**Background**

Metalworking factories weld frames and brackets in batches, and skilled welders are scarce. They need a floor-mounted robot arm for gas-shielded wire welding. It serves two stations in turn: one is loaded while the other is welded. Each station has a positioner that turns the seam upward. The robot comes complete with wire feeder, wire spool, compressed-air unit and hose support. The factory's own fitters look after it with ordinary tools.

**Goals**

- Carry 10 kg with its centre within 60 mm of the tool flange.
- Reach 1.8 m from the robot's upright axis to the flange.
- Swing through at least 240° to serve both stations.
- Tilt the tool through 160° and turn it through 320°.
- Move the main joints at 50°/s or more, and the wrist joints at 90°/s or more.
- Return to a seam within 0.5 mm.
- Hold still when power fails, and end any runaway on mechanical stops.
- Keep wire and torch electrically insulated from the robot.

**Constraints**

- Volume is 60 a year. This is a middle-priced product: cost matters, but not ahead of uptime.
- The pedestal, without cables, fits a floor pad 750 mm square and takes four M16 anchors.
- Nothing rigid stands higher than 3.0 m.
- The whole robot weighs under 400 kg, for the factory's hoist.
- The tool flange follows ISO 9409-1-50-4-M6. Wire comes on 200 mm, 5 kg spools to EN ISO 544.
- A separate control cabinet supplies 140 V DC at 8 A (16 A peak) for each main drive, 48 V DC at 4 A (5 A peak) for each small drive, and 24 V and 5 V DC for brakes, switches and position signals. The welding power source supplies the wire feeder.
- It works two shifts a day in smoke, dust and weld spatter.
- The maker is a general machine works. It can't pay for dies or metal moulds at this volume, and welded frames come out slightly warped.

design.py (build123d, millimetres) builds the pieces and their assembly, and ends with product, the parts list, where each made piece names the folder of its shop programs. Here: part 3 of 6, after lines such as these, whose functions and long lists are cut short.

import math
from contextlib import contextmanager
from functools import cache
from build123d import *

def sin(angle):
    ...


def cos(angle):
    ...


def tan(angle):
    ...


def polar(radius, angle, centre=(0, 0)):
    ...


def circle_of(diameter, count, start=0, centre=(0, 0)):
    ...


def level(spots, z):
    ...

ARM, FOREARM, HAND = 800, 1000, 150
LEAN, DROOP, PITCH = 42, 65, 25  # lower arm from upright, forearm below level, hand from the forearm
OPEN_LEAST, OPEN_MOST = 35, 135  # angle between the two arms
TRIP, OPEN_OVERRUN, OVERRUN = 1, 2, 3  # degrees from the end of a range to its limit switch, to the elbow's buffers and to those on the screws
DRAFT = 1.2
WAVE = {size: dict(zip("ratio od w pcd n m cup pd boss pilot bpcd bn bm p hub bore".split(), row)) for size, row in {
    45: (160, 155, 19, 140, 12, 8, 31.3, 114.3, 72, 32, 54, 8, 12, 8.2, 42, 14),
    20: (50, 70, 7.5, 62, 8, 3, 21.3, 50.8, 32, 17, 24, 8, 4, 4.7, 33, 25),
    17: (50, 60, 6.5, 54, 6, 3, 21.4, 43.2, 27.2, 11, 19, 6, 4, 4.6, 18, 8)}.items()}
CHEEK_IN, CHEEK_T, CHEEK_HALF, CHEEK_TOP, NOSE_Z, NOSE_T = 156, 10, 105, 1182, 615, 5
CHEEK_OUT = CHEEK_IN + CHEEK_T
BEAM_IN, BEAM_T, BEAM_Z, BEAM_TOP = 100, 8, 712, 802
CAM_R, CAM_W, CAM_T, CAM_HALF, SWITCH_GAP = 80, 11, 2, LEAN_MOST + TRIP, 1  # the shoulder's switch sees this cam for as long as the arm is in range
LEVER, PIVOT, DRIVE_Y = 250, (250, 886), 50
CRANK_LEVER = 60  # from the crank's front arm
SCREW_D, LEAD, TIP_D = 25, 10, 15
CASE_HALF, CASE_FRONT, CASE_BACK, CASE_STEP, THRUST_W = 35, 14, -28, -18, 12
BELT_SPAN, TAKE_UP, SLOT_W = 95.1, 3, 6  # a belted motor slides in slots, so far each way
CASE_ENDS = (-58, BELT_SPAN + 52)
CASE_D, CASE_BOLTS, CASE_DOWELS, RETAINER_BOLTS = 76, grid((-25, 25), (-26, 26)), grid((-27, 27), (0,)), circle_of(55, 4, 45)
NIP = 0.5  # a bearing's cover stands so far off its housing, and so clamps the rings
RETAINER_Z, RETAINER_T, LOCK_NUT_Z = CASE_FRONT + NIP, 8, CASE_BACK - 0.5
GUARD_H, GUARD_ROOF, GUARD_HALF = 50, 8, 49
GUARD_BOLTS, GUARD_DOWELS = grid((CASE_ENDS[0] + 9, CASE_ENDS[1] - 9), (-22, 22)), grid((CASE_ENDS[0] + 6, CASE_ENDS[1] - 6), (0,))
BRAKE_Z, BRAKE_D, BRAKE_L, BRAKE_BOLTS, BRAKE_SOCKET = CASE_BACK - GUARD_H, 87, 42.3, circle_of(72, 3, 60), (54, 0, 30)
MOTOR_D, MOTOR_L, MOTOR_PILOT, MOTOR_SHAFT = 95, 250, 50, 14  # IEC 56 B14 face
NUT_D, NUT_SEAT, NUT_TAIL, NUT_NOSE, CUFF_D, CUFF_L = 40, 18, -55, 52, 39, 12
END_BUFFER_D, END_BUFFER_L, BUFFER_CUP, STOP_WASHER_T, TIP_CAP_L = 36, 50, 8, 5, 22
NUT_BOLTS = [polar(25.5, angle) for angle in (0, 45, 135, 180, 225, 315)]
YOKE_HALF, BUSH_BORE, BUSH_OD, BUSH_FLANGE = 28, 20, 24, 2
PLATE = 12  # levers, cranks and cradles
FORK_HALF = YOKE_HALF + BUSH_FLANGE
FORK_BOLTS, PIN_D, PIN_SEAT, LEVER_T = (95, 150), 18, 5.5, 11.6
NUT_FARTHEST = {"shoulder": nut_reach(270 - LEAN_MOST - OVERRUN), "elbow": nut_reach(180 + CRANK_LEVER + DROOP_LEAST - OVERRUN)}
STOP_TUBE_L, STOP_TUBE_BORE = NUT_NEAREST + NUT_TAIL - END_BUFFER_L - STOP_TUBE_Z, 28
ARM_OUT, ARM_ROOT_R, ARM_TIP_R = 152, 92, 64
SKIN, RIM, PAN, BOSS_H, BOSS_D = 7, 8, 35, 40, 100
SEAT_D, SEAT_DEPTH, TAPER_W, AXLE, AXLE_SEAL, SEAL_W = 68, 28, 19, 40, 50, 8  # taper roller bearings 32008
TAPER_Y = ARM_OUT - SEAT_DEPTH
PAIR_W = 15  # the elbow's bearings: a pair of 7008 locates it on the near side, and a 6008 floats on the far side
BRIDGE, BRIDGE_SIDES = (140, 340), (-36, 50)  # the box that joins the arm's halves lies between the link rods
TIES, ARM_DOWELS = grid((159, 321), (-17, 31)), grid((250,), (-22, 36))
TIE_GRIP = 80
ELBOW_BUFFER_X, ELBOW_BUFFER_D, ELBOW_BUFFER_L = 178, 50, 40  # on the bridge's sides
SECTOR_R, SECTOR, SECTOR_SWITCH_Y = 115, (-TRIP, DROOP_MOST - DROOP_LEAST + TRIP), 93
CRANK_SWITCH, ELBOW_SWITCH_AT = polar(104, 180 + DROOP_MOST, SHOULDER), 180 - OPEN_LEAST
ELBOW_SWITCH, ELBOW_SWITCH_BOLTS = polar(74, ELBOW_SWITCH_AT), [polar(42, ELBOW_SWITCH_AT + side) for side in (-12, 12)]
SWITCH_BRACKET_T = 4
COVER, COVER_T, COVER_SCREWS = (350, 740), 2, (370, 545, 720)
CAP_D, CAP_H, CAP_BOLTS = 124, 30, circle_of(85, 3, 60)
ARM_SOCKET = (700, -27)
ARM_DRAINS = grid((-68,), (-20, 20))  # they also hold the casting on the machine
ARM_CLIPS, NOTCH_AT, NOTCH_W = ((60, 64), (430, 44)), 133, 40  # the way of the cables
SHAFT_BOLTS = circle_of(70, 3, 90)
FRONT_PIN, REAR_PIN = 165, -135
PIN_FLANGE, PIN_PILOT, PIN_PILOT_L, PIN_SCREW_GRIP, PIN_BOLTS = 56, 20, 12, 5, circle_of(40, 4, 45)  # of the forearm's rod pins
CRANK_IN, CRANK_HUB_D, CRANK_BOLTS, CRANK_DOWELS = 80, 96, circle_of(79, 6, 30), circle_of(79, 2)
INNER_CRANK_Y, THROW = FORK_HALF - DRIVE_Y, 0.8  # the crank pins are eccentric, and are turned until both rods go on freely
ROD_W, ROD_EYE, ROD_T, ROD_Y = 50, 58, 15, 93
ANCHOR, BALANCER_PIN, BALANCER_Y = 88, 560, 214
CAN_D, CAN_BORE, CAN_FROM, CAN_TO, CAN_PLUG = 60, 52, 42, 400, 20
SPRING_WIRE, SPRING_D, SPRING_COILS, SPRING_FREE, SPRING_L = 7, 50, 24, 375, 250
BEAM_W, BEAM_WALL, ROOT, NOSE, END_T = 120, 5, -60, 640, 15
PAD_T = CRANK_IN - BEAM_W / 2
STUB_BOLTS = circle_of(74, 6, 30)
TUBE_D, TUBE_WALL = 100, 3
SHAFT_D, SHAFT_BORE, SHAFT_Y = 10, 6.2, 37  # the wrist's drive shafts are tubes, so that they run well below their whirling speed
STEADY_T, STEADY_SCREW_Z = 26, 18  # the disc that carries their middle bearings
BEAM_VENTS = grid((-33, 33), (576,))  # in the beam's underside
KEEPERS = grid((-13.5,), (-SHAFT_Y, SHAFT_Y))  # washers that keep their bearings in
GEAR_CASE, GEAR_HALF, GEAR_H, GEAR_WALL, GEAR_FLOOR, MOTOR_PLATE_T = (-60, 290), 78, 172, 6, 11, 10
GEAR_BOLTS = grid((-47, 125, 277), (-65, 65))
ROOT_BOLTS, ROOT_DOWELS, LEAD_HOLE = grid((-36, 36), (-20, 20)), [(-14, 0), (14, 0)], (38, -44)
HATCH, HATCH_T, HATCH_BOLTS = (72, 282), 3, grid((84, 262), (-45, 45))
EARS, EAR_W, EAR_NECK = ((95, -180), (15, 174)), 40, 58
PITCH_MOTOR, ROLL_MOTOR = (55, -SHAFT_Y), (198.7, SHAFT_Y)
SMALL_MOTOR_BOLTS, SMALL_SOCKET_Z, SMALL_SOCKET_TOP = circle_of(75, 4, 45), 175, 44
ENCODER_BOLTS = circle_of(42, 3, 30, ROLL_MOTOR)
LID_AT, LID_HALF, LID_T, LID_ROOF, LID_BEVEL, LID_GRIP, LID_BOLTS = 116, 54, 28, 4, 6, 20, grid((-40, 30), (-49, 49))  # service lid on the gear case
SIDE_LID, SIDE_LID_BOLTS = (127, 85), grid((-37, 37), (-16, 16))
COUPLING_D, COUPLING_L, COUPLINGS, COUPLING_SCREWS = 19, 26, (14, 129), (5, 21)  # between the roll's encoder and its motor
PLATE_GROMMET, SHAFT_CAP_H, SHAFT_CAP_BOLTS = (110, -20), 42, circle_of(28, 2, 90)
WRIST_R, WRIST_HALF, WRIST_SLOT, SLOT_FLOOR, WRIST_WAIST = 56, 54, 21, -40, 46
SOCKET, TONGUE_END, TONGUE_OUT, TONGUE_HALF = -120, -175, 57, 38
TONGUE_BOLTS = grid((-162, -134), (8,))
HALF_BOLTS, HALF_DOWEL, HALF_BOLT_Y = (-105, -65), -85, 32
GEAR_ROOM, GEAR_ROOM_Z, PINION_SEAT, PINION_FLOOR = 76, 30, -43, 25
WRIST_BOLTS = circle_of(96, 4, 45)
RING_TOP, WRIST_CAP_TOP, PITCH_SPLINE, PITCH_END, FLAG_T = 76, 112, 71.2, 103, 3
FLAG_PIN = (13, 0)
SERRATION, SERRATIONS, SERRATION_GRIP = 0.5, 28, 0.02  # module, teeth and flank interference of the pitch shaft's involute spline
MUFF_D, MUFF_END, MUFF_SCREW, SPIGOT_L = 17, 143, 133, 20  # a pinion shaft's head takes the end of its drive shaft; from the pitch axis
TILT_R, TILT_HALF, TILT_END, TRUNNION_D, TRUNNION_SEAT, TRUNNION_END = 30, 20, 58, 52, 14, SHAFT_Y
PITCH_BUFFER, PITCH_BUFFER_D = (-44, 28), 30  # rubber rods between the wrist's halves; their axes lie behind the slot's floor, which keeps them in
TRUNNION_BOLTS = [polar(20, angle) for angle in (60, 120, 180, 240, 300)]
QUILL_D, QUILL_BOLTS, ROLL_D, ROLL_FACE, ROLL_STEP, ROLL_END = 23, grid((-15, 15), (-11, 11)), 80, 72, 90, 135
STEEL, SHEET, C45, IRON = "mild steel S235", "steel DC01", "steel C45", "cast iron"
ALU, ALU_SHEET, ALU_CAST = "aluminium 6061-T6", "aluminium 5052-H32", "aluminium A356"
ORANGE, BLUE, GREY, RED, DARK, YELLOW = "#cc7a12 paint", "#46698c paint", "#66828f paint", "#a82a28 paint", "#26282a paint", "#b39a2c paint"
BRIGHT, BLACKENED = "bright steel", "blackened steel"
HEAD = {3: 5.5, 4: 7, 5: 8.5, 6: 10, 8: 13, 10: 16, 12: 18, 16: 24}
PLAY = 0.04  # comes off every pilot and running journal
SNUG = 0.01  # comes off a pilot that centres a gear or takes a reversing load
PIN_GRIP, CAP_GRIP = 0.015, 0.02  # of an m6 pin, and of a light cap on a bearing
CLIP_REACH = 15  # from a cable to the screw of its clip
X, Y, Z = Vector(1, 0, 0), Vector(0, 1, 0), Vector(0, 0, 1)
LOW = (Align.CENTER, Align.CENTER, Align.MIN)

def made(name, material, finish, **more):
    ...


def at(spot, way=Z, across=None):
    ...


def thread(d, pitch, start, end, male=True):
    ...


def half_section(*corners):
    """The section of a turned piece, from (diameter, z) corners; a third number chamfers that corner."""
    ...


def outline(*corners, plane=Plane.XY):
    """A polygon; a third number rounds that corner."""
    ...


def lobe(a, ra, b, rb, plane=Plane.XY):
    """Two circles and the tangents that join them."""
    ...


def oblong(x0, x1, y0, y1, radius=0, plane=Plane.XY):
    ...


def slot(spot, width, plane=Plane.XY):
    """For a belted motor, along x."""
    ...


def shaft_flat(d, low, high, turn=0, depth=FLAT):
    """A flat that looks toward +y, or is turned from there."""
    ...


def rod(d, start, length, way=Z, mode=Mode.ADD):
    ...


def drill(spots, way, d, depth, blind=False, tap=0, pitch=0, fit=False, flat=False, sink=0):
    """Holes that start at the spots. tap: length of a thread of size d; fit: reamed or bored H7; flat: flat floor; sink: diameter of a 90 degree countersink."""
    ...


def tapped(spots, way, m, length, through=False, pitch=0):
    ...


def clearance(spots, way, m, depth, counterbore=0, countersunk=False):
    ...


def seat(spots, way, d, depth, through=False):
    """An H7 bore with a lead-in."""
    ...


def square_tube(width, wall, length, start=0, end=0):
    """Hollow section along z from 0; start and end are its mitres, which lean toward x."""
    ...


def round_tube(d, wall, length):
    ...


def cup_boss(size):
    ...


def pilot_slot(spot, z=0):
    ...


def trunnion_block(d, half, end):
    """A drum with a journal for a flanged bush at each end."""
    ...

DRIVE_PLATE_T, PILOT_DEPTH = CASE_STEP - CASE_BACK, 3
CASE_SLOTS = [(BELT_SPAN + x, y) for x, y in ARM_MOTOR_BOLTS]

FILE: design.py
@made("Drive plate", ALU, DARK)
def make_drive_plate():  # carries motor and belt housing; it is narrow where it lies between the cradle's cheeks
    t, half = DRIVE_PLATE_T, [(CASE_ENDS[0], CASE_HALF, 12), (32, CASE_HALF, 10), (46, GUARD_HALF, 10), (CASE_ENDS[1], GUARD_HALF, 30)]
    with BuildPart() as plate:
        extrude(outline(*half, *[(x, -y, r) for x, y, r in half[::-1]]), t)
        drill([(0, 0, t)], -Z, 36, t)
        extrude(pilot_slot((BELT_SPAN, 0), t - PILOT_DEPTH), PILOT_DEPTH, mode=Mode.SUBTRACT)
        for opening in [slot((BELT_SPAN, 0), 2 * MOTOR_SHAFT)] + [slot(spot, SLOT_W) for spot in CASE_SLOTS]:
            extrude(opening, t, mode=Mode.SUBTRACT)
        clearance(level(CASE_BOLTS, 0), Z, 6, t, countersunk=True)
        tapped(level(GUARD_BOLTS, 0), Z, 5, t, through=True)
        drill(level(CASE_DOWELS + GUARD_DOWELS, t), -Z, 5, t, fit=True)
    return plate.part


def belt_housing_outline():
    return oblong(*CASE_ENDS, -GUARD_HALF, GUARD_HALF, 30, Plane.XY.offset(CASE_BACK))


def belt_room():
    return lobe((0, 0), 45.5, (BELT_SPAN, 0), 41, Plane.XY.offset(CASE_BACK))


@made("Belt housing", ALU, DARK)
def make_belt_housing():  # it carries the brake, which holds the screw itself
    with BuildPart() as housing:
        extrude(belt_housing_outline(), -GUARD_H)
        extrude(belt_room(), GUARD_ROOF - GUARD_H, mode=Mode.SUBTRACT)
        drill([(0, 0, BRAKE_Z)], Z, 22, GUARD_ROOF)
        tapped(level(BRAKE_BOLTS, BRAKE_Z), Z, 4, GUARD_ROOF, through=True)
        clearance(level(GUARD_BOLTS, BRAKE_Z), Z, 5, GUARD_H, counterbore=9)
        drill(level(GUARD_DOWELS, CASE_BACK), -Z, 5, 8, blind=True, fit=True)
    return housing.part


@made("Bearing retainer", C45, BLACKENED)
def make_bearing_retainer():
    low, top = THRUST_W - RETAINER_Z, RETAINER_T + 11
    with BuildPart() as ring:
        revolve(half_section((35.5, low), (41.9, low, 0.4), (41.9, 0), (68, 0, 0.5), (68, RETAINER_T, 0.5), (32.06, RETAINER_T), (32.06, top, 0.8), (27, top, 0.5), (27, 0), (35.5, 0)), Axis.Z)
        clearance(level(RETAINER_BOLTS, RETAINER_T), -Z, 5, RETAINER_T)
    return ring.part


def spacer(bore, od, length):
    revolve(half_section((bore, 0, 0.3), (od, 0, 0.3), (od, length, 0.3), (bore, length, 0.3)), Axis.Z)


@made("Nut spacer", C45, BRIGHT)
def make_nut_spacer():  # brings the lock nut out of the case, where its spanner reaches it
    with BuildPart() as sleeve:
        spacer(20.1, 26.5, -THRUST_W - LOCK_NUT_Z)
    return sleeve.part


@made("Stop tube", ALU, "aluminium")
def make_stop_tube():  # carries the buffer that stops the nut when the arm comes down
    cup, floor = END_BUFFER_D - 0.5, STOP_TUBE_L - BUFFER_CUP
    with BuildPart() as tube:
        revolve(half_section((32, 0, 0.5), (NUT_D, 0, 0.5), (NUT_D, STOP_TUBE_L, 0.8), (cup, STOP_TUBE_L, 0.5), (cup, floor), (STOP_TUBE_BORE, floor), (STOP_TUBE_BORE, 12), (32, 12)), Axis.Z)
    return tube.part


@made("Stop spacer", ALU, "aluminium")
def make_stop_spacer():  # the shoulder's stroke is shorter than the elbow's
    with BuildPart() as sleeve:
        spacer(SCREW_D + 0.1, END_BUFFER_D, NUT_FARTHEST["elbow"] - NUT_FARTHEST["shoulder"])
    return sleeve.part


@made("Stop washer", C45, BLACKENED)
def make_stop_washer():
    bore, t = TIP_D + 0.1, STOP_WASHER_T
    with BuildPart() as ring:
        revolve(half_section((bore, 0, 0.3), (END_BUFFER_D, 0, 0.3), (END_BUFFER_D, t - 1, 0.3), (18.5, t - 1), (18.5, t), (bore, t, 0.3)), Axis.Z)
    return ring.part


@made("Tip cap", ALU, DARK)
def make_tip_cap():  # rides on the screw's tip and closes the bellows, whose clamped cuff keeps it from turning
    with BuildPart() as cap:
        revolve(half_section((28 - CAP_GRIP, 0, 0.5), (NUT_D, 0, 1), (NUT_D, TIP_CAP_L, 1), (0, TIP_CAP_L), (0, TIP_CAP_L - 3), (24.5, TIP_CAP_L - 3), (24.5, 7), (28 - CAP_GRIP, 7)), Axis.Z)
    return cap.part


@made("Nut yoke", C45, BLACKENED)
def make_nut_yoke():
    with BuildPart() as yoke:
        trunnion_block(72, YOKE_HALF - 0.1, FORK_HALF + PLATE)
        extrude(oblong(NUT_SEAT, 50, -50, 50), 50, both=True, mode=Mode.SUBTRACT)
        seat([(NUT_SEAT, 0, 0)], -X, NUT_D, NUT_SEAT + 36, through=True)
        tapped([(NUT_SEAT, y, z) for y, z in NUT_BOLTS], -X, 6, 15)
    return yoke.part


def bush_seat(angle):
    seat([(*polar(LEVER, angle), PLATE)], -Z, BUSH_OD, PLATE, through=True)


def pin_seats(spots, way):
    """Reamed for a pin, and countersunk for the M12 screw that draws it in."""
    drill(spots, way, PIN_D, PLATE, fit=True, sink=26.9)


@made("Arm lever", STEEL, ORANGE)
def make_arm_lever():  # it lies in its screw's plane, so the thrust does not twist it
    with BuildPart() as lever:
        extrude(lobe((0, 0), 80, (-FORK_BOLTS[1], 0), 19), LEVER_T)
        extrude(oblong(0, BRIDGE[1], *BRIDGE_SIDES, 16), LEVER_T)
        extrude(oblong(195, 300, BRIDGE_SIDES[0] + 29, BRIDGE_SIDES[1] - 29, 13), LEVER_T, mode=Mode.SUBTRACT)
        Hole(CRANK_HUB_D / 2 + 2)
        seat([(-r, 0, LEVER_T) for r in FORK_BOLTS], -Z, PIN_D, LEVER_T, through=True)
        clearance(level(TIES, LEVER_T), -Z, 10, LEVER_T)
        seat(level(ARM_DOWELS, LEVER_T), -Z, 10, LEVER_T, through=True)
    return lever.part


@made("Fork plate", STEEL, ORANGE)
def make_fork_plate():
    with BuildPart() as plate:
        extrude(lobe((FORK_BOLTS[0], 0), 18, (LEVER, 0), 26), PLATE)
        bush_seat(0)
        pin_seats([(r, 0, PLATE) for r in FORK_BOLTS], -Z)
    return plate.part


@made("Fork spacer", STEEL, BLACKENED)
def make_fork_spacer():
    with BuildPart() as sleeve:
        spacer(PIN_D + 0.1, 34, FORK_HALF - LEVER_T / 2)
    return sleeve.part


@made("Fork pin", C45, BRIGHT)
def make_fork_pin():
    d, end = PIN_D - 0.02, FORK_HALF + PIN_SEAT
    with BuildPart() as pin:
        revolve(half_section((0, -end), (d, -end, 0.5), (d, end, 0.5), (0, end)), Axis.Z)
        drill([(0, 0, -end), (0, 0, end)], [Z, -Z], 12, 27, blind=True, tap=22, sink=15)
    return pin.part


# ================================================================ shoulder, crank and rods
SHAFT_END = -CHEEK_OUT - 12


@made("Shoulder shaft", C45, BLACKENED)
def make_shoulder_shaft():
    step = TAPER_Y + TAPER_W
    with BuildPart() as shaft:
        revolve(half_section((0, SHAFT_END), (AXLE, SHAFT_END, 1.5), (AXLE, step), (AXLE_SEAL - PLAY, step, 1), (AXLE_SEAL - PLAY, CHEEK_OUT, 0.5), (0, CHEEK_OUT)), Axis.Z)
        tapped(level(circle_of(26, 3, 30), CHEEK_OUT), -Z, 8, 16)
    thread(AXLE, 1.5, SHAFT_END, 1.5 - CHEEK_OUT)
    return shaft.part


@made("Shaft keeper", STEEL, ORANGE)
def make_shaft_keeper():
    with BuildPart() as plate:
        rod(92, 0, BEAM_T)
        clearance(level(SHAFT_BOLTS, BEAM_T), -Z, 6, BEAM_T, countersunk=True)
        clearance(level(circle_of(26, 3, 30), BEAM_T), -Z, 8, BEAM_T, countersunk=True)
    return plate.part


@made("Preload sleeve", C45, BRIGHT)
def make_preload_sleeve():  # faced to fill the gap to the far cheek, which the nut clamps against it
    with BuildPart() as sleeve:
        spacer(AXLE + 0.1, AXLE_SEAL - PLAY, CHEEK_IN - TAPER_Y - TAPER_W)
    return sleeve.part


@made("Seal sleeve", C45, BRIGHT)
def make_seal_sleeve():  # faced to suit, which sets the taper bearings' preload
    length = TAPER_Y - CRANK_IN
    with BuildPart() as sleeve:
        revolve(half_section((AXLE + 0.1, 0, 0.5), (46, 0), (AXLE_SEAL, 4), (AXLE_SEAL, length - 2), (46, length), (AXLE + 0.1, length, 0.5)), Axis.Z)
    return sleeve.part


@made("Crank spacer", STEEL, BRIGHT)
def make_crank_spacer():
    with BuildPart() as sleeve:
        spacer(AXLE + 1, 46, 2 * (CRANK_IN - 12))
    return sleeve.part


HUB_FOOT = INNER_CRANK_Y + PLATE


@made("Crank hub", ALU, ORANGE)
def make_crank_hub():
    pilot = INNER_CRANK_Y - 6
    with BuildPart() as hub:
        revolve(half_section((56, pilot, 0.5), (62 - PLAY, pilot, 0.5), (62 - PLAY, HUB_FOOT), (CRANK_HUB_D, HUB_FOOT, 1), (CRANK_HUB_D, CRANK_IN, 1), (62, CRANK_IN, 0.5), (62, CRANK_IN - 12), (56, CRANK_IN - 12)), Axis.Z)
        for z, way in ((CRANK_IN, -Z), (HUB_FOOT, Z)):
            tapped(level(CRANK_BOLTS, z), way, 8, 20)
            drill(level(CRANK_DOWELS, z), way, 8, 14, blind=True, fit=True)
    return hub.part


@made("Crank collar", ALU, ORANGE)
def make_crank_collar():
    top = INNER_CRANK_Y
    with BuildPart() as collar:
        revolve(half_section((62, -CRANK_IN, 0.5), (CRANK_HUB_D, -CRANK_IN, 1), (CRANK_HUB_D, top, 1), (62, top, 0.5), (62, top - 7), (56, top - 7), (56, 12 - CRANK_IN), (62, 12 - CRANK_IN)), Axis.Z)
        clearance(level(CRANK_BOLTS, top), -Z, 8, top + CRANK_IN)
        seat(level(CRANK_DOWELS, top), -Z, 8, top + CRANK_IN, through=True)  # the reamer goes on through them, into the inner crank and the hub
    return collar.part


def crank_holes(bore=56):
    Hole(bore / 2)
    clearance(level(CRANK_BOLTS, PLATE), -Z, 8, PLATE)
    seat(level(CRANK_DOWELS, PLATE), -Z, 8, PLATE, through=True)


@made("Front crank", STEEL, ORANGE)
def make_front_crank():
    with BuildPart() as crank:
        rod(104, 0, PLATE)
        extrude(lobe((0, 0), 25, (FRONT_PIN, 0), 22), PLATE)
        crank_holes()
        pin_seats([(FRONT_PIN + THROW, 0, 0)], Z)
    return crank.part


def elbow_lever():
    extrude(lobe((0, 0), 52, polar(LEVER, CRANK_LEVER), 26), PLATE)
    bush_seat(CRANK_LEVER)


@made("Bell crank", STEEL, ORANGE)
def make_bell_crank():
    with BuildPart() as crank:
        with BuildSketch():
            with BuildLine():
                rim = CenterArc((0, 0), SECTOR_R, SECTOR[0], SECTOR[1] - SECTOR[0])
                Polyline(rim @ 1, (0, 0), rim @ 0)
            make_face()
        extrude(amount=PLATE)
        extrude(lobe((0, 0), 52, (REAR_PIN, 0), 22), PLATE)
        elbow_lever()
        crank_holes()
        pin_seats([(REAR_PIN, -THROW, PLATE)], -Z)
    return crank.part


def elbow_buffer_seats():
    """On the front and the rear of the far arm half's bridge, in the inner crank's plane."""
    z = ARM_OUT + INNER_CRANK_Y + PLATE / 2
    return [at((ELBOW_BUFFER_X, y - way * (z - SKIN) * tan(DRAFT), z), Vector(0, way * cos(DRAFT), sin(DRAFT))) for way, y in zip((1, -1), BRIDGE_SIDES[::-1])]


@made("Inner crank", STEEL, ORANGE)
def make_inner_crank():  # the elbow's nut lies between it and the bell crank, and its two horns meet the elbow's buffers
    x = ELBOW_BUFFER_X
    with BuildPart() as crank:
        elbow_lever()
        for way, opening, place in zip((1, -1), (OPEN_MOST + OPEN_OVERRUN, OPEN_LEAST - OPEN_OVERRUN), elbow_buffer_seats()):
            face = abs(place.position.Y) + ELBOW_BUFFER_L
            horn = [(0, -28), (x - 42, face, 20), (x + 24, face, 4), (x + 24, face + 18, 10), (x - 48, face + 38, 40), (0, 48)]
            extrude(outline(*[(a, way * b, *rest) for a, b, *rest in horn], plane=Plane.XY.rotated((0, 0, opening - 180))), PLATE)
        crank_holes(62.5)
    return crank.part


def rod_pin(collar, tip, *foot):
    groove = collar + 12
    revolve(half_section(*foot, (26, collar, 0.3), (20, collar), (20, groove), (19, groove), (19, groove + 1.3), (20, groove + 1.3), (20, groove + tip, 0.6), (0, groove + tip)), Axis.Z)
    return groove + tip


@made("Crank pin", C45, BRIGHT)
def make_crank_pin():
    collar = ROD_Y + 2 - CRANK_IN - PLATE
    with BuildPart() as pin:
        top = rod_pin(collar, 7, (0, -PIN_SEAT), (20, -PIN_SEAT), (20, 0), (26, 0))
        with BuildSketch(Plane.XY.offset(-PIN_SEAT)):
            Circle(13)
            with Locations((0, THROW)):
                Circle((PIN_D - 0.02) / 2, mode=Mode.SUBTRACT)
        extrude(amount=PIN_SEAT, mode=Mode.SUBTRACT)
        for turn in (90, -90):  # for a spanner
            shaft_flat(20, top - 4, top, turn, 1.5)
        drill([(0, THROW, -PIN_SEAT)], Z, 12, top + PIN_SEAT, tap=top + PIN_SEAT, sink=15)
    return pin.part


@made("Forearm pin", C45, BRIGHT)
def make_forearm_pin():  # the pilot takes the rod's pull, and the flange its moment
    pilot = PIN_PILOT - SNUG
    with BuildPart() as pin:
        rod_pin(ROD_Y + 2 - CRANK_IN, 4, (0, -PIN_PILOT_L), (pilot, -PIN_PILOT_L, 1), (pilot, 0), (PIN_FLANGE, 0, 0.3), (PIN_FLANGE, PLATE, 0.5), (26, PLATE))
        clearance(level(PIN_BOLTS, PLATE), -Z, 6, PLATE, counterbore=PLATE - PIN_SCREW_GRIP)
    return pin.part

@made("Link rod", ALU, ORANGE)
def make_link_rod():
    eyes = [(0, 0, ROD_T), (ARM, 0, ROD_T)]
    with BuildPart() as link:
        with BuildSketch() as shape:
            with Locations((ARM / 2, 0)):
                Rectangle(ARM, ROD_W)
            with Locations((0, 0), (ARM, 0)):
                Circle(ROD_EYE / 2)
            fillet([v for v in shape.vertices() if abs(abs(v.Y) - ROD_W / 2) < 0.01], 40)
        extrude(amount=ROD_T)
        drill(eyes, -Z, 36, ROD_T)
        seat(eyes, -Z, 42, ROD_T - 2)
    return link.part


# ================================================================ lower arm: z runs from a half's outer face inward
LEVER_Y = DRIVE_Y + LEVER_T / 2  # the arm lever's near face
NEAR_DEPTH, FAR_DEPTH = ARM_OUT - LEVER_Y, ARM_OUT + LEVER_Y - LEVER_T
CAM_SCREWS = [polar(CAM_R, 180 + angle) for angle in (-38, 0, 38)]
WELLS = (196, 241), (259, BRIDGE[1] - 34)
CLIP_PAD, PAN_END = 13, 720


def arm_outline(inset=0, z=0):
    return lobe((0, 0), ARM_ROOT_R - inset, (ARM, 0), ARM_TIP_R - inset, Plane.XY.offset(z))


def arm_half_width(x):
    return ARM_ROOT_R + (ARM_TIP_R - ARM_ROOT_R) * x / ARM


COVER_BOLTS = [(x, way * round(arm_half_width(x) - 11)) for x in COVER_SCREWS for way in (1, -1)]


def on_half(spots, back):
    """Spots of the arm's plane, as they lie on one half."""
    return [(x, -back * y) for x, y in spots]


def bridge_sides(back):
    return sorted(-back * y for y in BRIDGE_SIDES)


def arm_casting(depth, back, stock=0):
    """back: the sign of y on the side where the cables run."""
    floor, rim, (y0, y1) = Plane.XY.offset(SKIN), PAN, bridge_sides(back)
    with BuildPart(mode=Mode.PRIVATE) as room:
        extrude(lobe((0, 0), ARM_ROOT_R - RIM, (PAN_END, 0), arm_half_width(PAN_END) - RIM, Plane.XY.offset(rim)), SKIN - rim, taper=1.5)
        fillet(room.edges().group_by(Axis.Z)[0], 3)
    with BuildPart(mode=Mode.PRIVATE) as wells:
        for x0, x1 in WELLS:
            extrude(oblong(x0, x1, y0 + 10, y1 - 10, 14, Plane.XY.offset(depth + 4)), SKIN - depth - 4, taper=DRAFT)
        fillet(wells.edges().group_by(Axis.Z)[0], 4)
    with BuildPart(mode=Mode.PRIVATE) as half:
        extrude(arm_outline(0, SKIN), -SKIN, taper=DRAFT)
        fillet(half.edges().group_by(Axis.Z)[0], 6)
        extrude(arm_outline(0, SKIN), rim - SKIN, taper=DRAFT)
        add(room.part, mode=Mode.SUBTRACT)
        extrude(oblong(*BRIDGE, y0, y1, 16, floor), depth + stock - SKIN, taper=DRAFT)
        bosses = [((0, 0), BOSS_D, BOSS_H + stock), ((ARM, 0), BOSS_D, BOSS_H + stock)] + [((BALANCER_PIN, 0), 36, PAN - 3)] * (back < 0)
        for spot, d, top in bosses:
            with Locations((*spot, SKIN)):
                Cone(d / 2, d / 2 - (top - SKIN) * tan(2), top - SKIN, align=LOW)
        fillet([e for w in half.faces().filter_by(Plane.XY).filter_by_position(Axis.Z, SKIN - 0.1, SKIN + 0.1).sort_by(SortBy.AREA)[-1].inner_wires() for e in w.edges()], 3)
        small = [(spot, 18, rim) for spot in COVER_BOLTS] + [(spot, 20, CLIP_PAD - 1) for spot in CAM_SCREWS * (back > 0)] + [((x, back * (y - 9)), 34, CLIP_PAD) for x, y in ARM_CLIPS]
        for spot, d, top in small:
            with Locations((*spot, SKIN)):
                Cone(d / 2, d / 2 - (top - SKIN) * tan(2), top - SKIN, align=LOW)
        add(wells.part, mode=Mode.SUBTRACT)
    return half.part


def arm_half(depth, back):
    add(arm_casting(depth, back))
    extrude(oblong(70, 110, -NOTCH_W / 2, NOTCH_W / 2, plane=Plane.XY.offset(CLIP_PAD).rotated((0, 0, back * NOTCH_AT))), PAN, mode=Mode.SUBTRACT)
    ends = [(0, 0), (ARM, 0)]
    drill(level(ends, 0), Z, 60, BOSS_H)
    seat(level(ends, 0), Z, SEAT_D, SEAT_DEPTH)
    seat(level(ends, BOSS_H), -Z, SEAT_D, SEAL_W)
    tapped([(ARM + x, y, 0) for x, y in CAP_BOLTS], Z, 5, 12)
    tapped([(*ARM_SOCKET, 0)], Z, 25, SKIN, through=True, pitch=1.5)
    clearance(level(ARM_DRAINS, 0), Z, 6, SKIN)
    tapped(level(COVER_BOLTS, PAN), -Z, 4, 10)
    tapped([(x, back * (y - CLIP_REACH), CLIP_PAD) for x, y in ARM_CLIPS], -Z, 4, 8)
    seat(level(on_half(ARM_DOWELS, back), depth), -Z, 10, 16)


@made("Near arm half", ALU_CAST, ORANGE)
def make_near_arm_half():
    with BuildPart() as half:
        arm_half(NEAR_DEPTH, 1)
        tapped(level(on_half(TIES, 1), NEAR_DEPTH), -Z, 10, 22)
        tapped(level(CAM_SCREWS, 0), Z, 3, 7)
    return half.part


@made("Far arm half", ALU_CAST, ORANGE)
def make_far_arm_half():
    with BuildPart() as half:
        arm_half(FAR_DEPTH, -1)
        drill(level(TIES, 0), Z, HEAD[10] + 1, FAR_DEPTH - TIE_GRIP, blind=True, flat=True)
        clearance(level(TIES, FAR_DEPTH), -Z, 10, TIE_GRIP)
        tapped([(BALANCER_PIN, 0, 0)], Z, 12, PAN - 3, through=True)
        tapped([place.position for place in elbow_buffer_seats()], [-place.z_axis.direction for place in elbow_buffer_seats()], 10, 20)
        tapped(level(ELBOW_SWITCH_BOLTS, BOSS_H), -Z, 4, 10)
    return half.part


@made("Shoulder cam", SHEET, BLACKENED)
def make_shoulder_cam():
    with BuildPart() as cam:
        with BuildSketch():
            with BuildLine():
                inner = CenterArc((0, 0), CAM_R - CAM_W / 2, 180 - CAM_HALF, 2 * CAM_HALF)
                outer = CenterArc((0, 0), CAM_R + CAM_W / 2, 180 - CAM_HALF, 2 * CAM_HALF)
                Line(inner @ 0, outer @ 0)
                Line(inner @ 1, outer @ 1)
            make_face()
        extrude(amount=CAM_T)
        clearance(level(CAM_SCREWS, CAM_T), -Z, 3, CAM_T, countersunk=True)
    return cam.part


@made("Switch bracket", STEEL, ORANGE)
def make_switch_bracket():
    t = SWITCH_BRACKET_T
    with BuildPart() as bracket:
        extrude(outline((35, -17, 3), (84, -10, 8), (84, 10, 8), (35, 17, 3), plane=Plane.XY.rotated((0, 0, ELBOW_SWITCH_AT))), t)
        clearance(level(ELBOW_SWITCH_BOLTS, t), -Z, 4, t)
        tapped([(*ELBOW_SWITCH, t)], -Z, 8, t, through=True, pitch=1)
    return bracket.part


@made("Arm cover", ALU_SHEET, ORANGE)
def make_arm_cover():
    corners = [(x, way * round(arm_half_width(x) - 2), 4) for x, way in ((COVER[0], -1), (COVER[1], -1), (COVER[1], 1), (COVER[0], 1))]
    with BuildPart() as cover:
        extrude(outline(*corners), COVER_T)
        clearance(level(COVER_BOLTS, COVER_T), -Z, 4, COVER_T)
    return cover.part


@made("Elbow cap", ALU, "#3b3d3f paint")
def make_elbow_cap():  # the near one clamps the outer rings of the pair; the far one lies on the arm
    rings = TAPER_Y + 2 * PAIR_W - ARM_OUT
    with BuildPart() as cap:
        revolve(half_section((62, rings), (SEAT_D + 0.1, rings), (SEAT_D + 0.1, NIP, 0.3), (CAP_D, NIP, 0.5), (CAP_D, CAP_H, 4), (0, CAP_H), (0, CAP_H - 6), (62, CAP_H - 6)), Axis.Z)
        clearance(level(CAP_BOLTS, CAP_H), -Z, 5, CAP_H - NIP, counterbore=10)
    return cap.part


# ================================================================ spring balancer, z from its anchor
BALANCER_L = math.sqrt(ANCHOR ** 2 + BALANCER_PIN ** 2 - 2 * ANCHOR * BALANCER_PIN * cos(LEAN))
PISTON_Z = CAN_TO - CAN_PLUG - SPRING_L
RADIALS = [Vector(*polar(1, angle)) for angle in (45, 135, 225, 315)]


@made("Balancer tube", STEEL, ORANGE)
def make_balancer_tube():
    length = CAN_TO - CAN_FROM
    with BuildPart() as tube:
        round_tube(CAN_D, (CAN_D - CAN_BORE) / 2, length)
        for z in (12, length - 12):
            clearance([way * (CAN_D / 2) + Z * z for way in RADIALS], [-way for way in RADIALS], 6, 4)
    return tube.part


def balancer_plug(*inside):
    revolve(half_section((CAN_D, -6, 1), (CAN_D, 0), (CAN_BORE - 0.3, 0), (CAN_BORE - 0.3, CAN_PLUG, 0.5), *inside), Axis.Z)
    tapped([way * (CAN_BORE / 2 - 0.15) + Z * 12 for way in RADIALS], [-way for way in RADIALS], 6, 10)


@made("Balancer foot", STEEL, BLACKENED)
def make_balancer_foot():
    with BuildPart() as plug:
        balancer_plug((0, CAN_PLUG), (0, -6))
        tapped([(0, 0, -6)], Z, 12, CAN_PLUG + 6, through=True)
    return plug.part


@made("Balancer guide", "phosphor bronze", "bronze")
def make_balancer_guide():
    with BuildPart() as plug:
        balancer_plug((20.1, CAN_PLUG, 0.5), (20.1, -6, 0.5))
    return plug.part


PULL_ROD_L = 332


@made("Balancer rod", C45, BRIGHT)
def make_balancer_rod():  # from bought ground bar, h6
    with BuildPart() as pull:
        revolve(half_section((0, 0), (20, 0, 0.5), (20, PULL_ROD_L, 1), (0, PULL_ROD_L)), Axis.Z)
        tapped([(0, 0, 0), (0, 0, PULL_ROD_L)], [Z, -Z], 12, 24)
    return pull.part


@made("Balancer disc", "phosphor bronze", "bronze")
def make_balancer_disc():
    with BuildPart() as disc:
        spacer(12.5, CAN_BORE - 1, 10)
    return disc.part


@made("Balancer spring", "spring steel", BLACKENED)
def make_balancer_spring():
    with BuildPart() as spring:
        rod(SPRING_D, 0, SPRING_L)
        Hole(SPRING_D / 2 - SPRING_WIRE)
    return spring.part


@made("Anchor post", STEEL, ORANGE)
def make_anchor_post():
    with BuildPart() as post:
        length = BALANCER_Y - 8 - CHEEK_OUT
        revolve(half_section((0, -8), (19.8, -8, 0.5), (19.8, 0), (32, 0), (32, length - 12), (18, length - 3), (18, length, 0.3), (0, length)), Axis.Z)
        tapped([(0, 0, length)], -Z, 12, 23)
    return post.part


@made("Arm post", C45, BLACKENED)
def make_arm_post():
    with BuildPart() as post:
        length = BALANCER_Y - 8 - ARM_OUT
        revolve(half_section((12.5, 0, 0.3), (32, 0, 0.5), (32, length - 12), (18, length - 3), (18, length), (12.5, length, 0.3)), Axis.Z)
    return post.part


# ================================================================ forearm
SHAFTS = [(0, -SHAFT_Y), (0, SHAFT_Y)]
TUBE_L = FOREARM + SOCKET - NOSE
DRIVE_SHAFT_FROM, DRIVE_SHAFT_D, LEAD_IN = MUFF_END + 1 - SPIGOT_L, SHAFT_D - 0.01, 1.5
DRIVE_SHAFT_L = FOREARM - ROOT + GEAR_H + 5 - DRIVE_SHAFT_FROM
TUBE_FIT = TUBE_D - 2 * TUBE_WALL - 0.3


@made("Forearm beam", ALU, ORANGE)
def make_forearm_beam():
    with BuildPart() as beam:
        square_tube(BEAM_W, BEAM_WALL, NOSE - ROOT - 2 * END_T)
        tapped([(BEAM_W / 2, y, x - ROOT - END_T) for y, x in BEAM_VENTS], -X, 6, BEAM_WALL, through=True)
        for way in (1, -1):  # room for the taps that run through the pads
            drill([(y, way * BEAM_W / 2, x - ROOT - END_T) for x, y in STUB_BOLTS], Y * -way, 10, BEAM_WALL)
    return beam.part


def end_plate(hole):
    """The rims of its holes keep the drive shafts' bearings in the piece that lies against it."""
    extrude(oblong(-BEAM_W / 2, BEAM_W / 2, -BEAM_W / 2, BEAM_W / 2, 2 * BEAM_WALL), END_T)
    drill(level(SHAFTS, END_T), -Z, hole, END_T)


@made("Forearm root", ALU, ORANGE)
def make_forearm_root():
    with BuildPart() as plate:
        end_plate(17)
        tapped(level(ROOT_BOLTS, END_T), -Z, 10, END_T, through=True)
        seat(level(ROOT_DOWELS, END_T), -Z, 8, END_T, through=True)
        drill([(*LEAD_HOLE, END_T)], -Z, 8, END_T)
    return plate.part


@made("Forearm nose", ALU, ORANGE)
def make_forearm_nose():
    with BuildPart() as plate:
        end_plate(13.5)
        drill([(LEAD_HOLE[0], -LEAD_HOLE[1], END_T)], -Z, 8, END_T)
    return plate.part


def elbow_pad_outline():
    end = PIN_FLANGE / 2 + 3
    return outline((-44, -48, 20), (60, -48, 60), (FRONT_PIN + end, -end, 20), (FRONT_PIN + end, end, 20), (60, 48, 60), (-44, 48, 20))


@made("Elbow pad", ALU, ORANGE)
def make_elbow_pad():  # faced and bored once the forearm is welded
    with BuildPart() as pad:
        extrude(elbow_pad_outline(), PAD_T)
        seat([(0, 0, PAD_T)], -Z, AXLE, 10)
        tapped(level(STUB_BOLTS, PAD_T), -Z, 8, PAD_T, through=True)
        seat([(FRONT_PIN, 0, PAD_T)], -Z, PIN_PILOT, PIN_PILOT_L + 1)
        tapped([(FRONT_PIN + x, y, PAD_T) for x, y in PIN_BOLTS], -Z, 6, 13)
    return pad.part


@made("Elbow spacer", C45, BRIGHT)
def make_elbow_spacer():  # one each side of the floating bearing's inner ring
    with BuildPart() as sleeve:
        spacer(AXLE + 0.1, 48, PAIR_W / 2)
    return sleeve.part


@made("Stub axle", C45, BRIGHT)
def make_stub_axle():
    end, step = TAPER_Y + 2 * PAIR_W + 11, TAPER_Y  # the nut clamps the inner rings against the step
    with BuildPart() as axle:
        revolve(half_section((0, CRANK_IN - 8), (AXLE - PLAY, CRANK_IN - 8, 1), (AXLE - PLAY, CRANK_IN), (90, CRANK_IN, 0.5), (90, CRANK_IN + PLATE, 0.5), (AXLE_SEAL, CRANK_IN + PLATE),
                             (AXLE_SEAL, step, 1), (AXLE, step), (AXLE, end, 1.5), (0, end)), Axis.Z)
        clearance(level(STUB_BOLTS, CRANK_IN), Z, 8, PLATE)
    thread(AXLE, 1.5, end, end - 13)
    return axle.part


def tongue_spots(radius, z0):
    """Where the wrist's eight screws enter a cylinder whose z = z0 lies on the wrist's axis."""
    pairs = [(way, side * y, x) for way in (1, -1) for side in (1, -1) for x, y in TONGUE_BOLTS]
    return [(way * math.sqrt(radius ** 2 - y ** 2), y, z0 + x) for way, y, x in pairs], [X * -way for way, _, _ in pairs]


@made("Forearm tube", ALU, "#52789a paint")
def make_forearm_tube():
    with BuildPart() as tube:
        round_tube(TUBE_D, TUBE_WALL, TUBE_L)
        clearance(*tongue_spots(TUBE_D / 2, FOREARM - NOSE), 5, TUBE_WALL + 0.5)
        clearance([way * (TUBE_D / 2) + Z * STEADY_SCREW_Z for way in RADIALS], [-way for way in RADIALS], 5, TUBE_WALL)
        drill([(0, way * TUBE_D / 2, FOREARM - NOSE - MUFF_SCREW) for way in (1, -1)], [-Y, Y], 8, TUBE_WALL)  # for the keys of the drive shafts' set screws
    return tube.part


@made("Steady disc", ALU, "aluminium")
def make_steady_disc():
    with BuildPart() as disc:
        revolve(half_section((40, 0, 0.5), (TUBE_FIT, 0, 1), (TUBE_FIT, STEADY_T, 0.5), (40, STEADY_T, 0.5)), Axis.Z)
        drill(level(SHAFTS, 0), Z, 13.5, STEADY_T)
        seat(level(SHAFTS, 0), Z, 15, 4)
        tapped([way * (TUBE_FIT / 2) + Z * STEADY_SCREW_Z for way in RADIALS], [-way for way in RADIALS], 5, 12)
    return disc.part


@made("Tube plug", ALU, "aluminium")
def make_tube_plug():
    d = TUBE_FIT
    with BuildPart() as plug:
        revolve(half_section((40, TONGUE_END, 0.5), (d, TONGUE_END, 1), (d, SOCKET, 0.3), (40, SOCKET, 0.5)), Axis.Z)
        drill(level(SHAFTS, SOCKET), -Z, MUFF_D + 1, SOCKET - TONGUE_END)
        tapped(*tongue_spots(d / 2, 0), 5, 12)
        drill([(0, way * d / 2, -MUFF_SCREW) for way in (1, -1)], [-Y, Y], 6, 3)
    return plug.part


@made("Drive shaft", C45, BRIGHT)
def make_drive_shaft():  # the pinion shaft holds it lengthwise, and it slides in its own bearings
    with BuildPart() as shaft:
        revolve(half_section((SHAFT_BORE, 0), (DRIVE_SHAFT_D, 0, LEAD_IN), (DRIVE_SHAFT_D, DRIVE_SHAFT_L, LEAD_IN), (SHAFT_BORE, DRIVE_SHAFT_L)), Axis.Z)
        shaft_flat(SHAFT_D, 0, SPIGOT_L - 4)
        shaft_flat(SHAFT_D, DRIVE_SHAFT_L - 30, DRIVE_SHAFT_L, -90)
    return shaft.part


@made("Pinion shaft", C45, BRIGHT)
def make_pinion_shaft():  # its head and the pinion's boss lie against its two bearings
    head = -SOCKET
    with BuildPart() as shaft:
        revolve(half_section((0, PINION_FLOOR), (SHAFT_D, PINION_FLOOR, 0.5), (SHAFT_D, head), (12.5, head), (12.5, head + 1), (MUFF_D, head + 1, 0.3), (MUFF_D, MUFF_END, 1), (0, MUFF_END)), Axis.Z)
        shaft_flat(SHAFT_D, PINION_FLOOR, 0.5 - PINION_SEAT)
        drill([(0, 0, MUFF_END)], -Z, SHAFT_D, SPIGOT_L, blind=True, fit=True, sink=SHAFT_D + 2)
        tapped([(0, MUFF_D / 2, MUFF_SCREW)], -Y, 4, (MUFF_D - SHAFT_D) / 2, through=True)
    return shaft.part


# ================================================================ gear case: z runs from its front face to the motors
TAIL_Z = ROOT - REAR_PIN
TAIL_PAD_HALF = PIN_FLANGE / 2 + 3
TAIL_PAD = TAIL_Z - PIN_FLANGE / 2


def gear_case_body(stock=0):
    grow = stock * tan(DRAFT)
    top = Plane.XY.offset(GEAR_H + stock)
    with BuildPart(mode=Mode.PRIVATE) as body:
        extrude(oblong(GEAR_CASE[0] - grow, GEAR_CASE[1] + grow, -GEAR_HALF - grow, GEAR_HALF + grow, 14 + grow, top), -GEAR_H - 2 * stock, taper=DRAFT)
        extrude(oblong(-TAIL_PAD_HALF - grow, TAIL_PAD_HALF + grow, 60, CRANK_IN + 5, 4, top), TAIL_PAD - GEAR_H - stock, taper=DRAFT)  # pad for the rod pin
    return body.part


def gear_case_room():
    (x0, x1), y = (GEAR_CASE[0] + GEAR_WALL, GEAR_CASE[1] - GEAR_WALL), GEAR_HALF - GEAR_WALL
    with BuildPart(mode=Mode.PRIVATE) as room:
        extrude(outline((x0, -42, 12), (x0 + 30, -y, 12), (102, -y, 12), (115, 15 - y, 6), (135, 15 - y, 6), (148, -y, 12), (x1 - 30, -y, 12), (x1, -42, 12), (x1, 42, 12), (x1 - 30, y, 12),
                        (148, y, 12), (135, y - 12, 6), (115, y - 12, 6), (102, y, 12), (34, y, 12), (22, y - 10, 6), (x0 + 20, y - 10, 12), (x0, 42, 12), plane=Plane.XY.offset(GEAR_H + 3)),
                GEAR_FLOOR - GEAR_H - 3, taper=DRAFT)
        fillet(room.edges().group_by(Axis.Z)[0], 3)
        extrude(oblong(-34, 46, -41, 41, 8, Plane(service_lid_seat())), -14)  # a hand reaches belts and pulleys here
    return room.part


def hatch_window():
    return oblong(HATCH[0] + 24, HATCH[1] - 44, -48, 52, 12)


@made("Gear case", ALU_CAST, ORANGE)
def make_gear_case():
    with BuildPart() as case:
        add(gear_case_body())
        add(gear_case_room(), mode=Mode.SUBTRACT)
        extrude(oblong(-40, 40, CRANK_IN, 100), GEAR_H, mode=Mode.SUBTRACT)
        extrude(hatch_window(), GEAR_FLOOR + 4, mode=Mode.SUBTRACT)
        drill(level(SHAFTS, 0), Z, 16, GEAR_FLOOR)
        seat(level(SHAFTS, 0), Z, 19, 5)
        drill([(*LEAD_HOLE, 0)], Z, 8, GEAR_FLOOR)
        clearance(level(ROOT_BOLTS, 0), Z, 10, GEAR_FLOOR)
        drill(level(ROOT_BOLTS, GEAR_FLOOR), -Z, 20, 2, blind=True, flat=True)
        lid = service_lid_seat()
        tapped([(lid * Pos(spot)).position for spot in LID_BOLTS], -lid.z_axis.direction, 5, 17, through=True)
        seat(level(ROOT_DOWELS, 0), Z, 8, GEAR_FLOOR, through=True)
        tapped(level(HATCH_BOLTS, 0), Z, 5, GEAR_FLOOR, through=True)
        tapped(level(GEAR_BOLTS, GEAR_H), -Z, 6, 14)
        seat([(0, CRANK_IN, TAIL_Z)], -Y, PIN_PILOT, 21, through=True)
        tapped([(x, CRANK_IN, TAIL_Z + z) for x, z in PIN_BOLTS], -Y, 6, 21, through=True)
        window = wall_seat(*SIDE_LID)
        drill([window.position], -window.z_axis.direction, 24, GEAR_WALL + 16)  # sight hole
        tapped([(window * Pos(spot)).position for spot in SIDE_LID_BOLTS], -window.z_axis.direction, 4, GEAR_WALL, through=True)
        drill([place.position for place in key_holes()], [-place.z_axis.direction for place in key_holes()], 8, GEAR_WALL)
    return case.part


def service_lid_seat():
    return at((GEAR_CASE[0] + (GEAR_H - LID_AT) * tan(DRAFT), 0, LID_AT), Vector(-cos(DRAFT), 0, -sin(DRAFT)), Vector(-sin(DRAFT), 0, cos(DRAFT)))


def service_lid_outline():
    return oblong(-LID_HALF, LID_HALF, -LID_HALF - 8, LID_HALF + 8, 10)


def service_lid_room():
    return oblong(-44, 46, -42, 42, 12)


@made("Service lid", ALU, ORANGE)
def make_service_lid():
    with BuildPart() as lid:
        extrude(service_lid_outline(), LID_T)
        chamfer(lid.edges().group_by(Axis.Z)[-1], LID_BEVEL)
        extrude(service_lid_room(), LID_T - LID_ROOF, mode=Mode.SUBTRACT)
        clearance(level(LID_BOLTS, LID_T), -Z, 5, LID_T, counterbore=LID_T - LID_GRIP)
    return lid.part


def wall_seat(x, z, way=-1):
    """On a side wall of the gear case, with z pointing out."""
    return at((x, way * (GEAR_HALF - (GEAR_H - z) * tan(DRAFT)), z), Vector(0, way * cos(DRAFT), -sin(DRAFT)), X)


def key_holes():
    """They lead to the couplings' set screws on the encoder and on the motor."""
    return [wall_seat(ROLL_MOTOR[0], z + screw, way) for z, screw, way in zip(COUPLINGS, COUPLING_SCREWS, (-1, 1))]


@made("Side lid", ALU_SHEET, ORANGE)
def make_side_lid():
    with BuildPart() as lid:
        extrude(oblong(-45, 45, -24, 24, 5), COVER_T)
        clearance(level(SIDE_LID_BOLTS, 0), Z, 4, COVER_T)
    return lid.part


PLATE_SLOTS = [(x + a, y + b) for x, y in (PITCH_MOTOR, ROLL_MOTOR) for a, b in SMALL_MOTOR_BOLTS]


@made("Motor plate", ALU, DARK)
def make_motor_plate():
    t = MOTOR_PLATE_T
    with BuildPart() as plate:
        extrude(oblong(*GEAR_CASE, -GEAR_HALF, GEAR_HALF, 14), t)
        near, far = EARS  # ears that carry the conduits; the near one reaches round the lower arm
        extrude(lobe((far[0], 0), 10, far, EAR_W / 2), t)
        extrude(lobe((EAR_NECK, 0), 14, (EAR_NECK, near[1]), 14), t)
        extrude(lobe((EAR_NECK, near[1]), 14, near, EAR_W / 2), t)
        clearance(level(GEAR_BOLTS, t), -Z, 6, t)
        for opening in [pilot_slot(PITCH_MOTOR), pilot_slot(ROLL_MOTOR)] + [slot(spot, SLOT_W) for spot in PLATE_SLOTS]:
            extrude(opening, t, mode=Mode.SUBTRACT)
        tapped(level(KEEPERS + [(x, y - SHAFT_Y) for x, y in SHAFT_CAP_BOLTS], t), -Z, 4, t, through=True)
        drill(level(SHAFTS, 0), Z, 16, 7, blind=True, flat=True)
        seat(level(SHAFTS, 0), Z, 19, 5)
        tapped(level(EARS, t), -Z, 27, t, through=True, pitch=1.5)
        drill([(*PLATE_GROMMET, t)], -Z, 12, t)
    return plate.part


@made("Nut strip", STEEL, BLACKENED)
def make_nut_strip():  # takes two screws of a wrist motor
    x = SMALL_MOTOR_BOLTS[0][0]
    with BuildPart() as strip:
        extrude(oblong(-x - 6, x + 6, -5, 5, 2), NOSE_T)
        tapped([(way * x, 0, NOSE_T) for way in (1, -1)], -Z, 5, NOSE_T, through=True)
    return strip.part


@made("Shaft cap", ALU, BLUE)
def make_shaft_cap():
    with BuildPart() as cap:
        revolve(half_section((18, 0), (38, 0, 0.5), (38, SHAFT_CAP_H, 1), (0, SHAFT_CAP_H), (0, SHAFT_CAP_H - 4), (18, SHAFT_CAP_H - 4)), Axis.Z)
        clearance(level(SHAFT_CAP_BOLTS, SHAFT_CAP_H), -Z, 4, SHAFT_CAP_H)
    return cap.part


@made("Hatch", ALU_SHEET, DARK)
def make_hatch():
    with BuildPart() as plate:
        extrude(oblong(*HATCH, 4 - GEAR_HALF, GEAR_HALF - 4, 10), HATCH_T)
        clearance(level(HATCH_BOLTS, 0), Z, 5, HATCH_T)
        clearance(level(ENCODER_BOLTS, 0), Z, 4, HATCH_T)
        drill([(*ROLL_MOTOR, 0)], Z, 24.5, HATCH_T)
    return plate.part


@made("Coupling shaft", C45, BRIGHT)
def make_coupling_shaft():  # between two flexible couplings, so that the motor may shift in its slots
    low, top = COUPLINGS[0] + COUPLING_L - 9, COUPLINGS[1] + 9
    with BuildPart() as shaft:
        revolve(half_section((0, low), (8, low, 0.5), (8, top, 0.5), (0, top)), Axis.Z)
        shaft_flat(8, low, low + 10, 180)
        shaft_flat(8, top - 10, top)
    return shaft.part


# ================================================================ wrist: x along the forearm or the hand, z along the pitch axis
def wrist_outline():
    meet = -math.sqrt(WRIST_R ** 2 - WRIST_WAIST ** 2)
    side = [(meet, WRIST_WAIST), (-85, WRIST_WAIST), (SOCKET + 6, TONGUE_OUT), (TONGUE_END, TONGUE_OUT)]
    with BuildSketch(mode=Mode.PRIVATE) as shape:
        with BuildLine():
            Polyline(*side, *[(x, -y) for x, y in side[::-1]])
            ThreePointArc((meet, -WRIST_WAIST), (WRIST_R, 0), (meet, WRIST_WAIST))
        make_face()
        fillet(shape.vertices().filter_by_position(Axis.X, SOCKET, 0), 25)
    return shape.sketch


def pinion_room():
    return oblong(PINION_SEAT + 2, -20.5, -15, 15, 4.5, Plane.XY.offset(PINION_FLOOR))


@made("Wrist half", ALU, ORANGE)
def make_wrist_half():
    with BuildPart() as half:
        extrude(wrist_outline(), WRIST_HALF)
        extrude(oblong(SLOT_FLOOR, 100, -100, 100), WRIST_SLOT, mode=Mode.SUBTRACT)
        for way in (1, -1):  # pockets for the pitch buffers
            rod(PITCH_BUFFER_D, (PITCH_BUFFER[0], way * PITCH_BUFFER[1], 0), WRIST_SLOT, mode=Mode.SUBTRACT)
        extrude(oblong(-200, SOCKET, -100, 100, plane=Plane.XY.offset(TONGUE_HALF)), 50, mode=Mode.SUBTRACT)
        drill([(TONGUE_END, 0, 0)], X, TUBE_D + 0.2, SOCKET - TONGUE_END, blind=True, flat=True)
        drill([(0, 0, WRIST_HALF)], -Z, 33, WRIST_HALF - WRIST_SLOT)
        seat([(0, 0, WRIST_HALF)], -Z, GEAR_ROOM, WRIST_HALF - GEAR_ROOM_Z)
        seat([(0, 0, GEAR_ROOM_Z)], -Z, 37, 7)
        extrude(pinion_room(), 50, mode=Mode.SUBTRACT)
        drill([(SOCKET, 0, SHAFT_Y)], X, 16, PINION_SEAT + 2 - SOCKET)
        seat([(SOCKET, 0, SHAFT_Y)], X, 19, PINION_SEAT - SOCKET)
        tapped(level(WRIST_BOLTS, WRIST_HALF), -Z, 5, 13)
        clearance([(x, HALF_BOLT_Y, WRIST_HALF) for x in HALF_BOLTS], -Z, 6, WRIST_HALF, counterbore=7)
        tapped([(x, -HALF_BOLT_Y, 0) for x in HALF_BOLTS], Z, 6, 15)
        seat([(HALF_DOWEL, y, 0) for y in (-HALF_BOLT_Y, HALF_BOLT_Y)], Z, 6, 10)
        for way in (1, -1):
            clearance([(x, way * TONGUE_OUT, z) for x, z in TONGUE_BOLTS], Y * -way, 5, 8, countersunk=True)
    return half.part


def tilt_outline():
    with BuildSketch(Plane.XY.offset(-TILT_HALF), mode=Mode.PRIVATE) as shape:
        Circle(TILT_R)
        Rectangle(TILT_END, 2 * TILT_R, align=(Align.MIN, Align.CENTER))
    return shape.sketch


@made("Tilt body", ALU, DARK)
def make_tilt_body():
    with BuildPart() as body:
        extrude(tilt_outline(), 2 * TILT_HALF)
        drill([(0, 0, TILT_HALF)], -Z, 26, 2 * TILT_HALF)
        for way in (1, -1):
            seat([(0, 0, way * TILT_HALF)], Z * -way, TRUNNION_D, TILT_HALF - TRUNNION_SEAT)
            tapped(level(TRUNNION_BOLTS, way * TRUNNION_SEAT), Z * -way, 4, 9.5)
        seat([(TILT_END, 0, 0)], -X, QUILL_D, TILT_END - 6, through=True)
        tapped([(TILT_END, y, z) for y, z in QUILL_BOLTS], -X, 5, 13)
    return body.part


def trunnion_foot():
    """The step stands clear of the bearing: the two lock nuts draw the bearings against the lips of the wrist's halves."""
    thread(25, 1.5, TRUNNION_END, GEAR_ROOM_Z - 1.5)
    step = GEAR_ROOM_Z - 7 - NIP
    return (TRUNNION_D - PLAY, TRUNNION_SEAT, 0.5), (TRUNNION_D - PLAY, TILT_HALF, 0.3), (28.5, TILT_HALF), (28.5, step), (25, step), (25, TRUNNION_END, 0.6)


def serrations(tight=0):
    """The involute spline's outline, 20 degrees; tight comes off each tooth's thickness."""
    pitch = SERRATION * SERRATIONS / 2
    base = pitch * cos(20)

    def half_angle(r):
        pressure = math.degrees(math.acos(min(1, base / r)))
        return 90 / SERRATIONS + math.degrees(tan(20) - tan(pressure) - tight / 2 / pitch) - 20 + pressure

    flank = [(r, half_angle(r)) for r in (pitch - 1.25 * SERRATION, pitch - 0.2 * SERRATION, pitch + SERRATION)]
    tooth = [(r, -angle) for r, angle in flank] + flank[::-1]
    return [polar(r, angle + 360 * k / SERRATIONS) for k in range(SERRATIONS) for r, angle in tooth]


SLEEVE_Z, PITCH_HUB_Z = 44, PITCH_SPLINE + WAVE[20]["cup"]
SERRATED = (PITCH_HUB_Z, PITCH_END - NIP)


@made("Pitch shaft", "alloy steel 42CrMo4", BRIGHT)
def make_pitch_shaft():
    low, top = SERRATED
    with BuildPart() as shaft:
        revolve(half_section((0, TRUNNION_SEAT), *trunnion_foot(), (16.8, TRUNNION_END), (16.8, SLEEVE_Z), (15, SLEEVE_Z), (15, low - 6), (12.7, low - 6), (12.7, low), (15, low), (15, top, 0.4), (0, top)), Axis.Z)
        with BuildSketch(Plane.XY.offset(low)):
            Circle(9)
            Polygon(*serrations(), align=None, mode=Mode.SUBTRACT)
        extrude(amount=top - low, mode=Mode.SUBTRACT)
        clearance(level(TRUNNION_BOLTS, TILT_HALF), -Z, 4, TILT_HALF - TRUNNION_SEAT, countersunk=True)
        tapped([(0, 0, top)], -Z, 4, 8)
    return shaft.part


@made("Hollow trunnion", C45, BRIGHT)
def make_hollow_trunnion():
    with BuildPart() as trunnion:
        revolve(half_section((17, TRUNNION_SEAT), *trunnion_foot(), (16, SHAFT_Y, 0.3), (16, SHAFT_Y - 5), (13.5, SHAFT_Y - 5), (13.5, 25), (16, 25), (16, 20), (17, 19.5)), Axis.Z)
        clearance(level(TRUNNION_BOLTS, TILT_HALF), -Z, 4, TILT_HALF - TRUNNION_SEAT, countersunk=True)
    return trunnion.part


@made("Cross shaft", C45, BRIGHT)
def make_cross_shaft():  # 8 k5
    with BuildPart() as shaft:
        revolve(half_section((0, 8), (8, 8, 0.5), (8, SHAFT_Y + 22, 0.5), (0, SHAFT_Y + 22)), Axis.Z)
        shaft_flat(8, 8, 20.5)
        shaft_flat(8, SHAFT_Y + 8, SHAFT_Y + 22)
    return shaft.part


@made("Wheel spacer", C45, BRIGHT)
def make_wheel_spacer():  # faced to set the backlash
    with BuildPart() as sleeve:
        spacer(8.1, 10.5, 9.05)
    return sleeve.part


@made("Pinion spacer", ALU, "aluminium")
def make_pinion_spacer():
    with BuildPart() as sleeve:
        spacer(16, 18.8, PINION_SEAT - SOCKET - 10)
    return sleeve.part


@made("Input sleeve", C45, BRIGHT)
def make_input_sleeve():
    bore, od = 21, 25
    with BuildPart() as sleeve:
        revolve(half_section((bore, SLEEVE_Z, 0.3), (od, SLEEVE_Z, 0.4), (od, PITCH_SPLINE, 0.4), (bore, PITCH_SPLINE, 0.3), (bore, PITCH_SPLINE - 4), (19, PITCH_SPLINE - 4), (19, SLEEVE_Z + 4), (bore, SLEEVE_Z + 4)), Axis.Z)
        shaft_flat(od, SLEEVE_Z, PITCH_SPLINE)
    return sleeve.part


@made("Ring spacer", C45, BRIGHT)
def make_ring_spacer():  # as long as the input sleeve's land, so that the hub's screw clamps the inner rings and not the balls
    with BuildPart() as sleeve:
        revolve(half_section((15.1, 0), (16.8, 0), (16.8, length := PITCH_SPLINE - SLEEVE_Z - 8), (15.1, length)), Axis.Z)
    return sleeve.part


@made("Pitch spacer", C45, BRIGHT)
def make_pitch_spacer():  # takes the bevel wheel's thrust from the sleeve's bearing to the hub
    with BuildPart() as sleeve:
        revolve(half_section((15.1, 0), (16.8, 0), (16.8, length := WAVE[20]["cup"] - cup_boss(20)), (15.1, length)), Axis.Z)
    return sleeve.part


@made("Reducer ring", ALU, "#8f7420 paint")
def make_reducer_ring():
    s = WAVE[20]
    ledge = PITCH_SPLINE - s["w"]
    with BuildPart() as ring:
        revolve(half_section((52, WRIST_HALF - 2, 0.3), (GEAR_ROOM - PLAY, WRIST_HALF - 2, 0.4), (GEAR_ROOM - PLAY, WRIST_HALF), (2 * WRIST_R, WRIST_HALF, 0.5), (2 * WRIST_R, RING_TOP, 0.5),
                             (s["od"], RING_TOP, 0.5), (s["od"], ledge), (52, ledge, 0.3)), Axis.Z)
        tapped(level(circle_of(s["pcd"], s["n"]), ledge), -Z, 3, ledge - WRIST_HALF + 2, through=True)
        clearance(level(WRIST_BOLTS, RING_TOP), -Z, 5, RING_TOP - WRIST_HALF)
    return ring.part


@made("Pitch hub", C45, BRIGHT)
def make_pitch_hub():  # its spigot centres the flexspline, and bears on the pitch spacer
    s, low = WAVE[20], PITCH_HUB_Z
    pilot, end = s["pilot"] - SNUG, low - cup_boss(20)
    with BuildPart() as hub:
        revolve(half_section((12.5, end), (pilot, end, 0.2), (pilot, low), (s["boss"], low, 0.3), (s["boss"], PITCH_END, 0.5), (12.5, PITCH_END)), Axis.Z)
        extrude(outline(*serrations(SERRATION_GRIP), plane=Plane.XY.offset(end)), PITCH_END - end, mode=Mode.SUBTRACT)
        tapped(level(circle_of(s["bpcd"], s["bn"], 22.5), low), Z, 4, PITCH_END - low, through=True)
        drill([(*FLAG_PIN, low)], Z, 3, PITCH_END - low, fit=True)
    return hub.part


@made("Home flag", STEEL, BLACKENED)
def make_home_flag():  # half a disc, so the switch also tells on which side of home the hand stands
    with BuildPart() as flag:
        rod(58, 0, FLAG_T)
        extrude(oblong(-30, 0, -30, 30), FLAG_T, mode=Mode.SUBTRACT)
        rod(WAVE[20]["boss"], 0, FLAG_T)
        clearance([(0, 0, FLAG_T)], -Z, 4, FLAG_T, countersunk=True)
        drill([(*FLAG_PIN, FLAG_T)], -Z, 3.1, FLAG_T)
    return flag.part
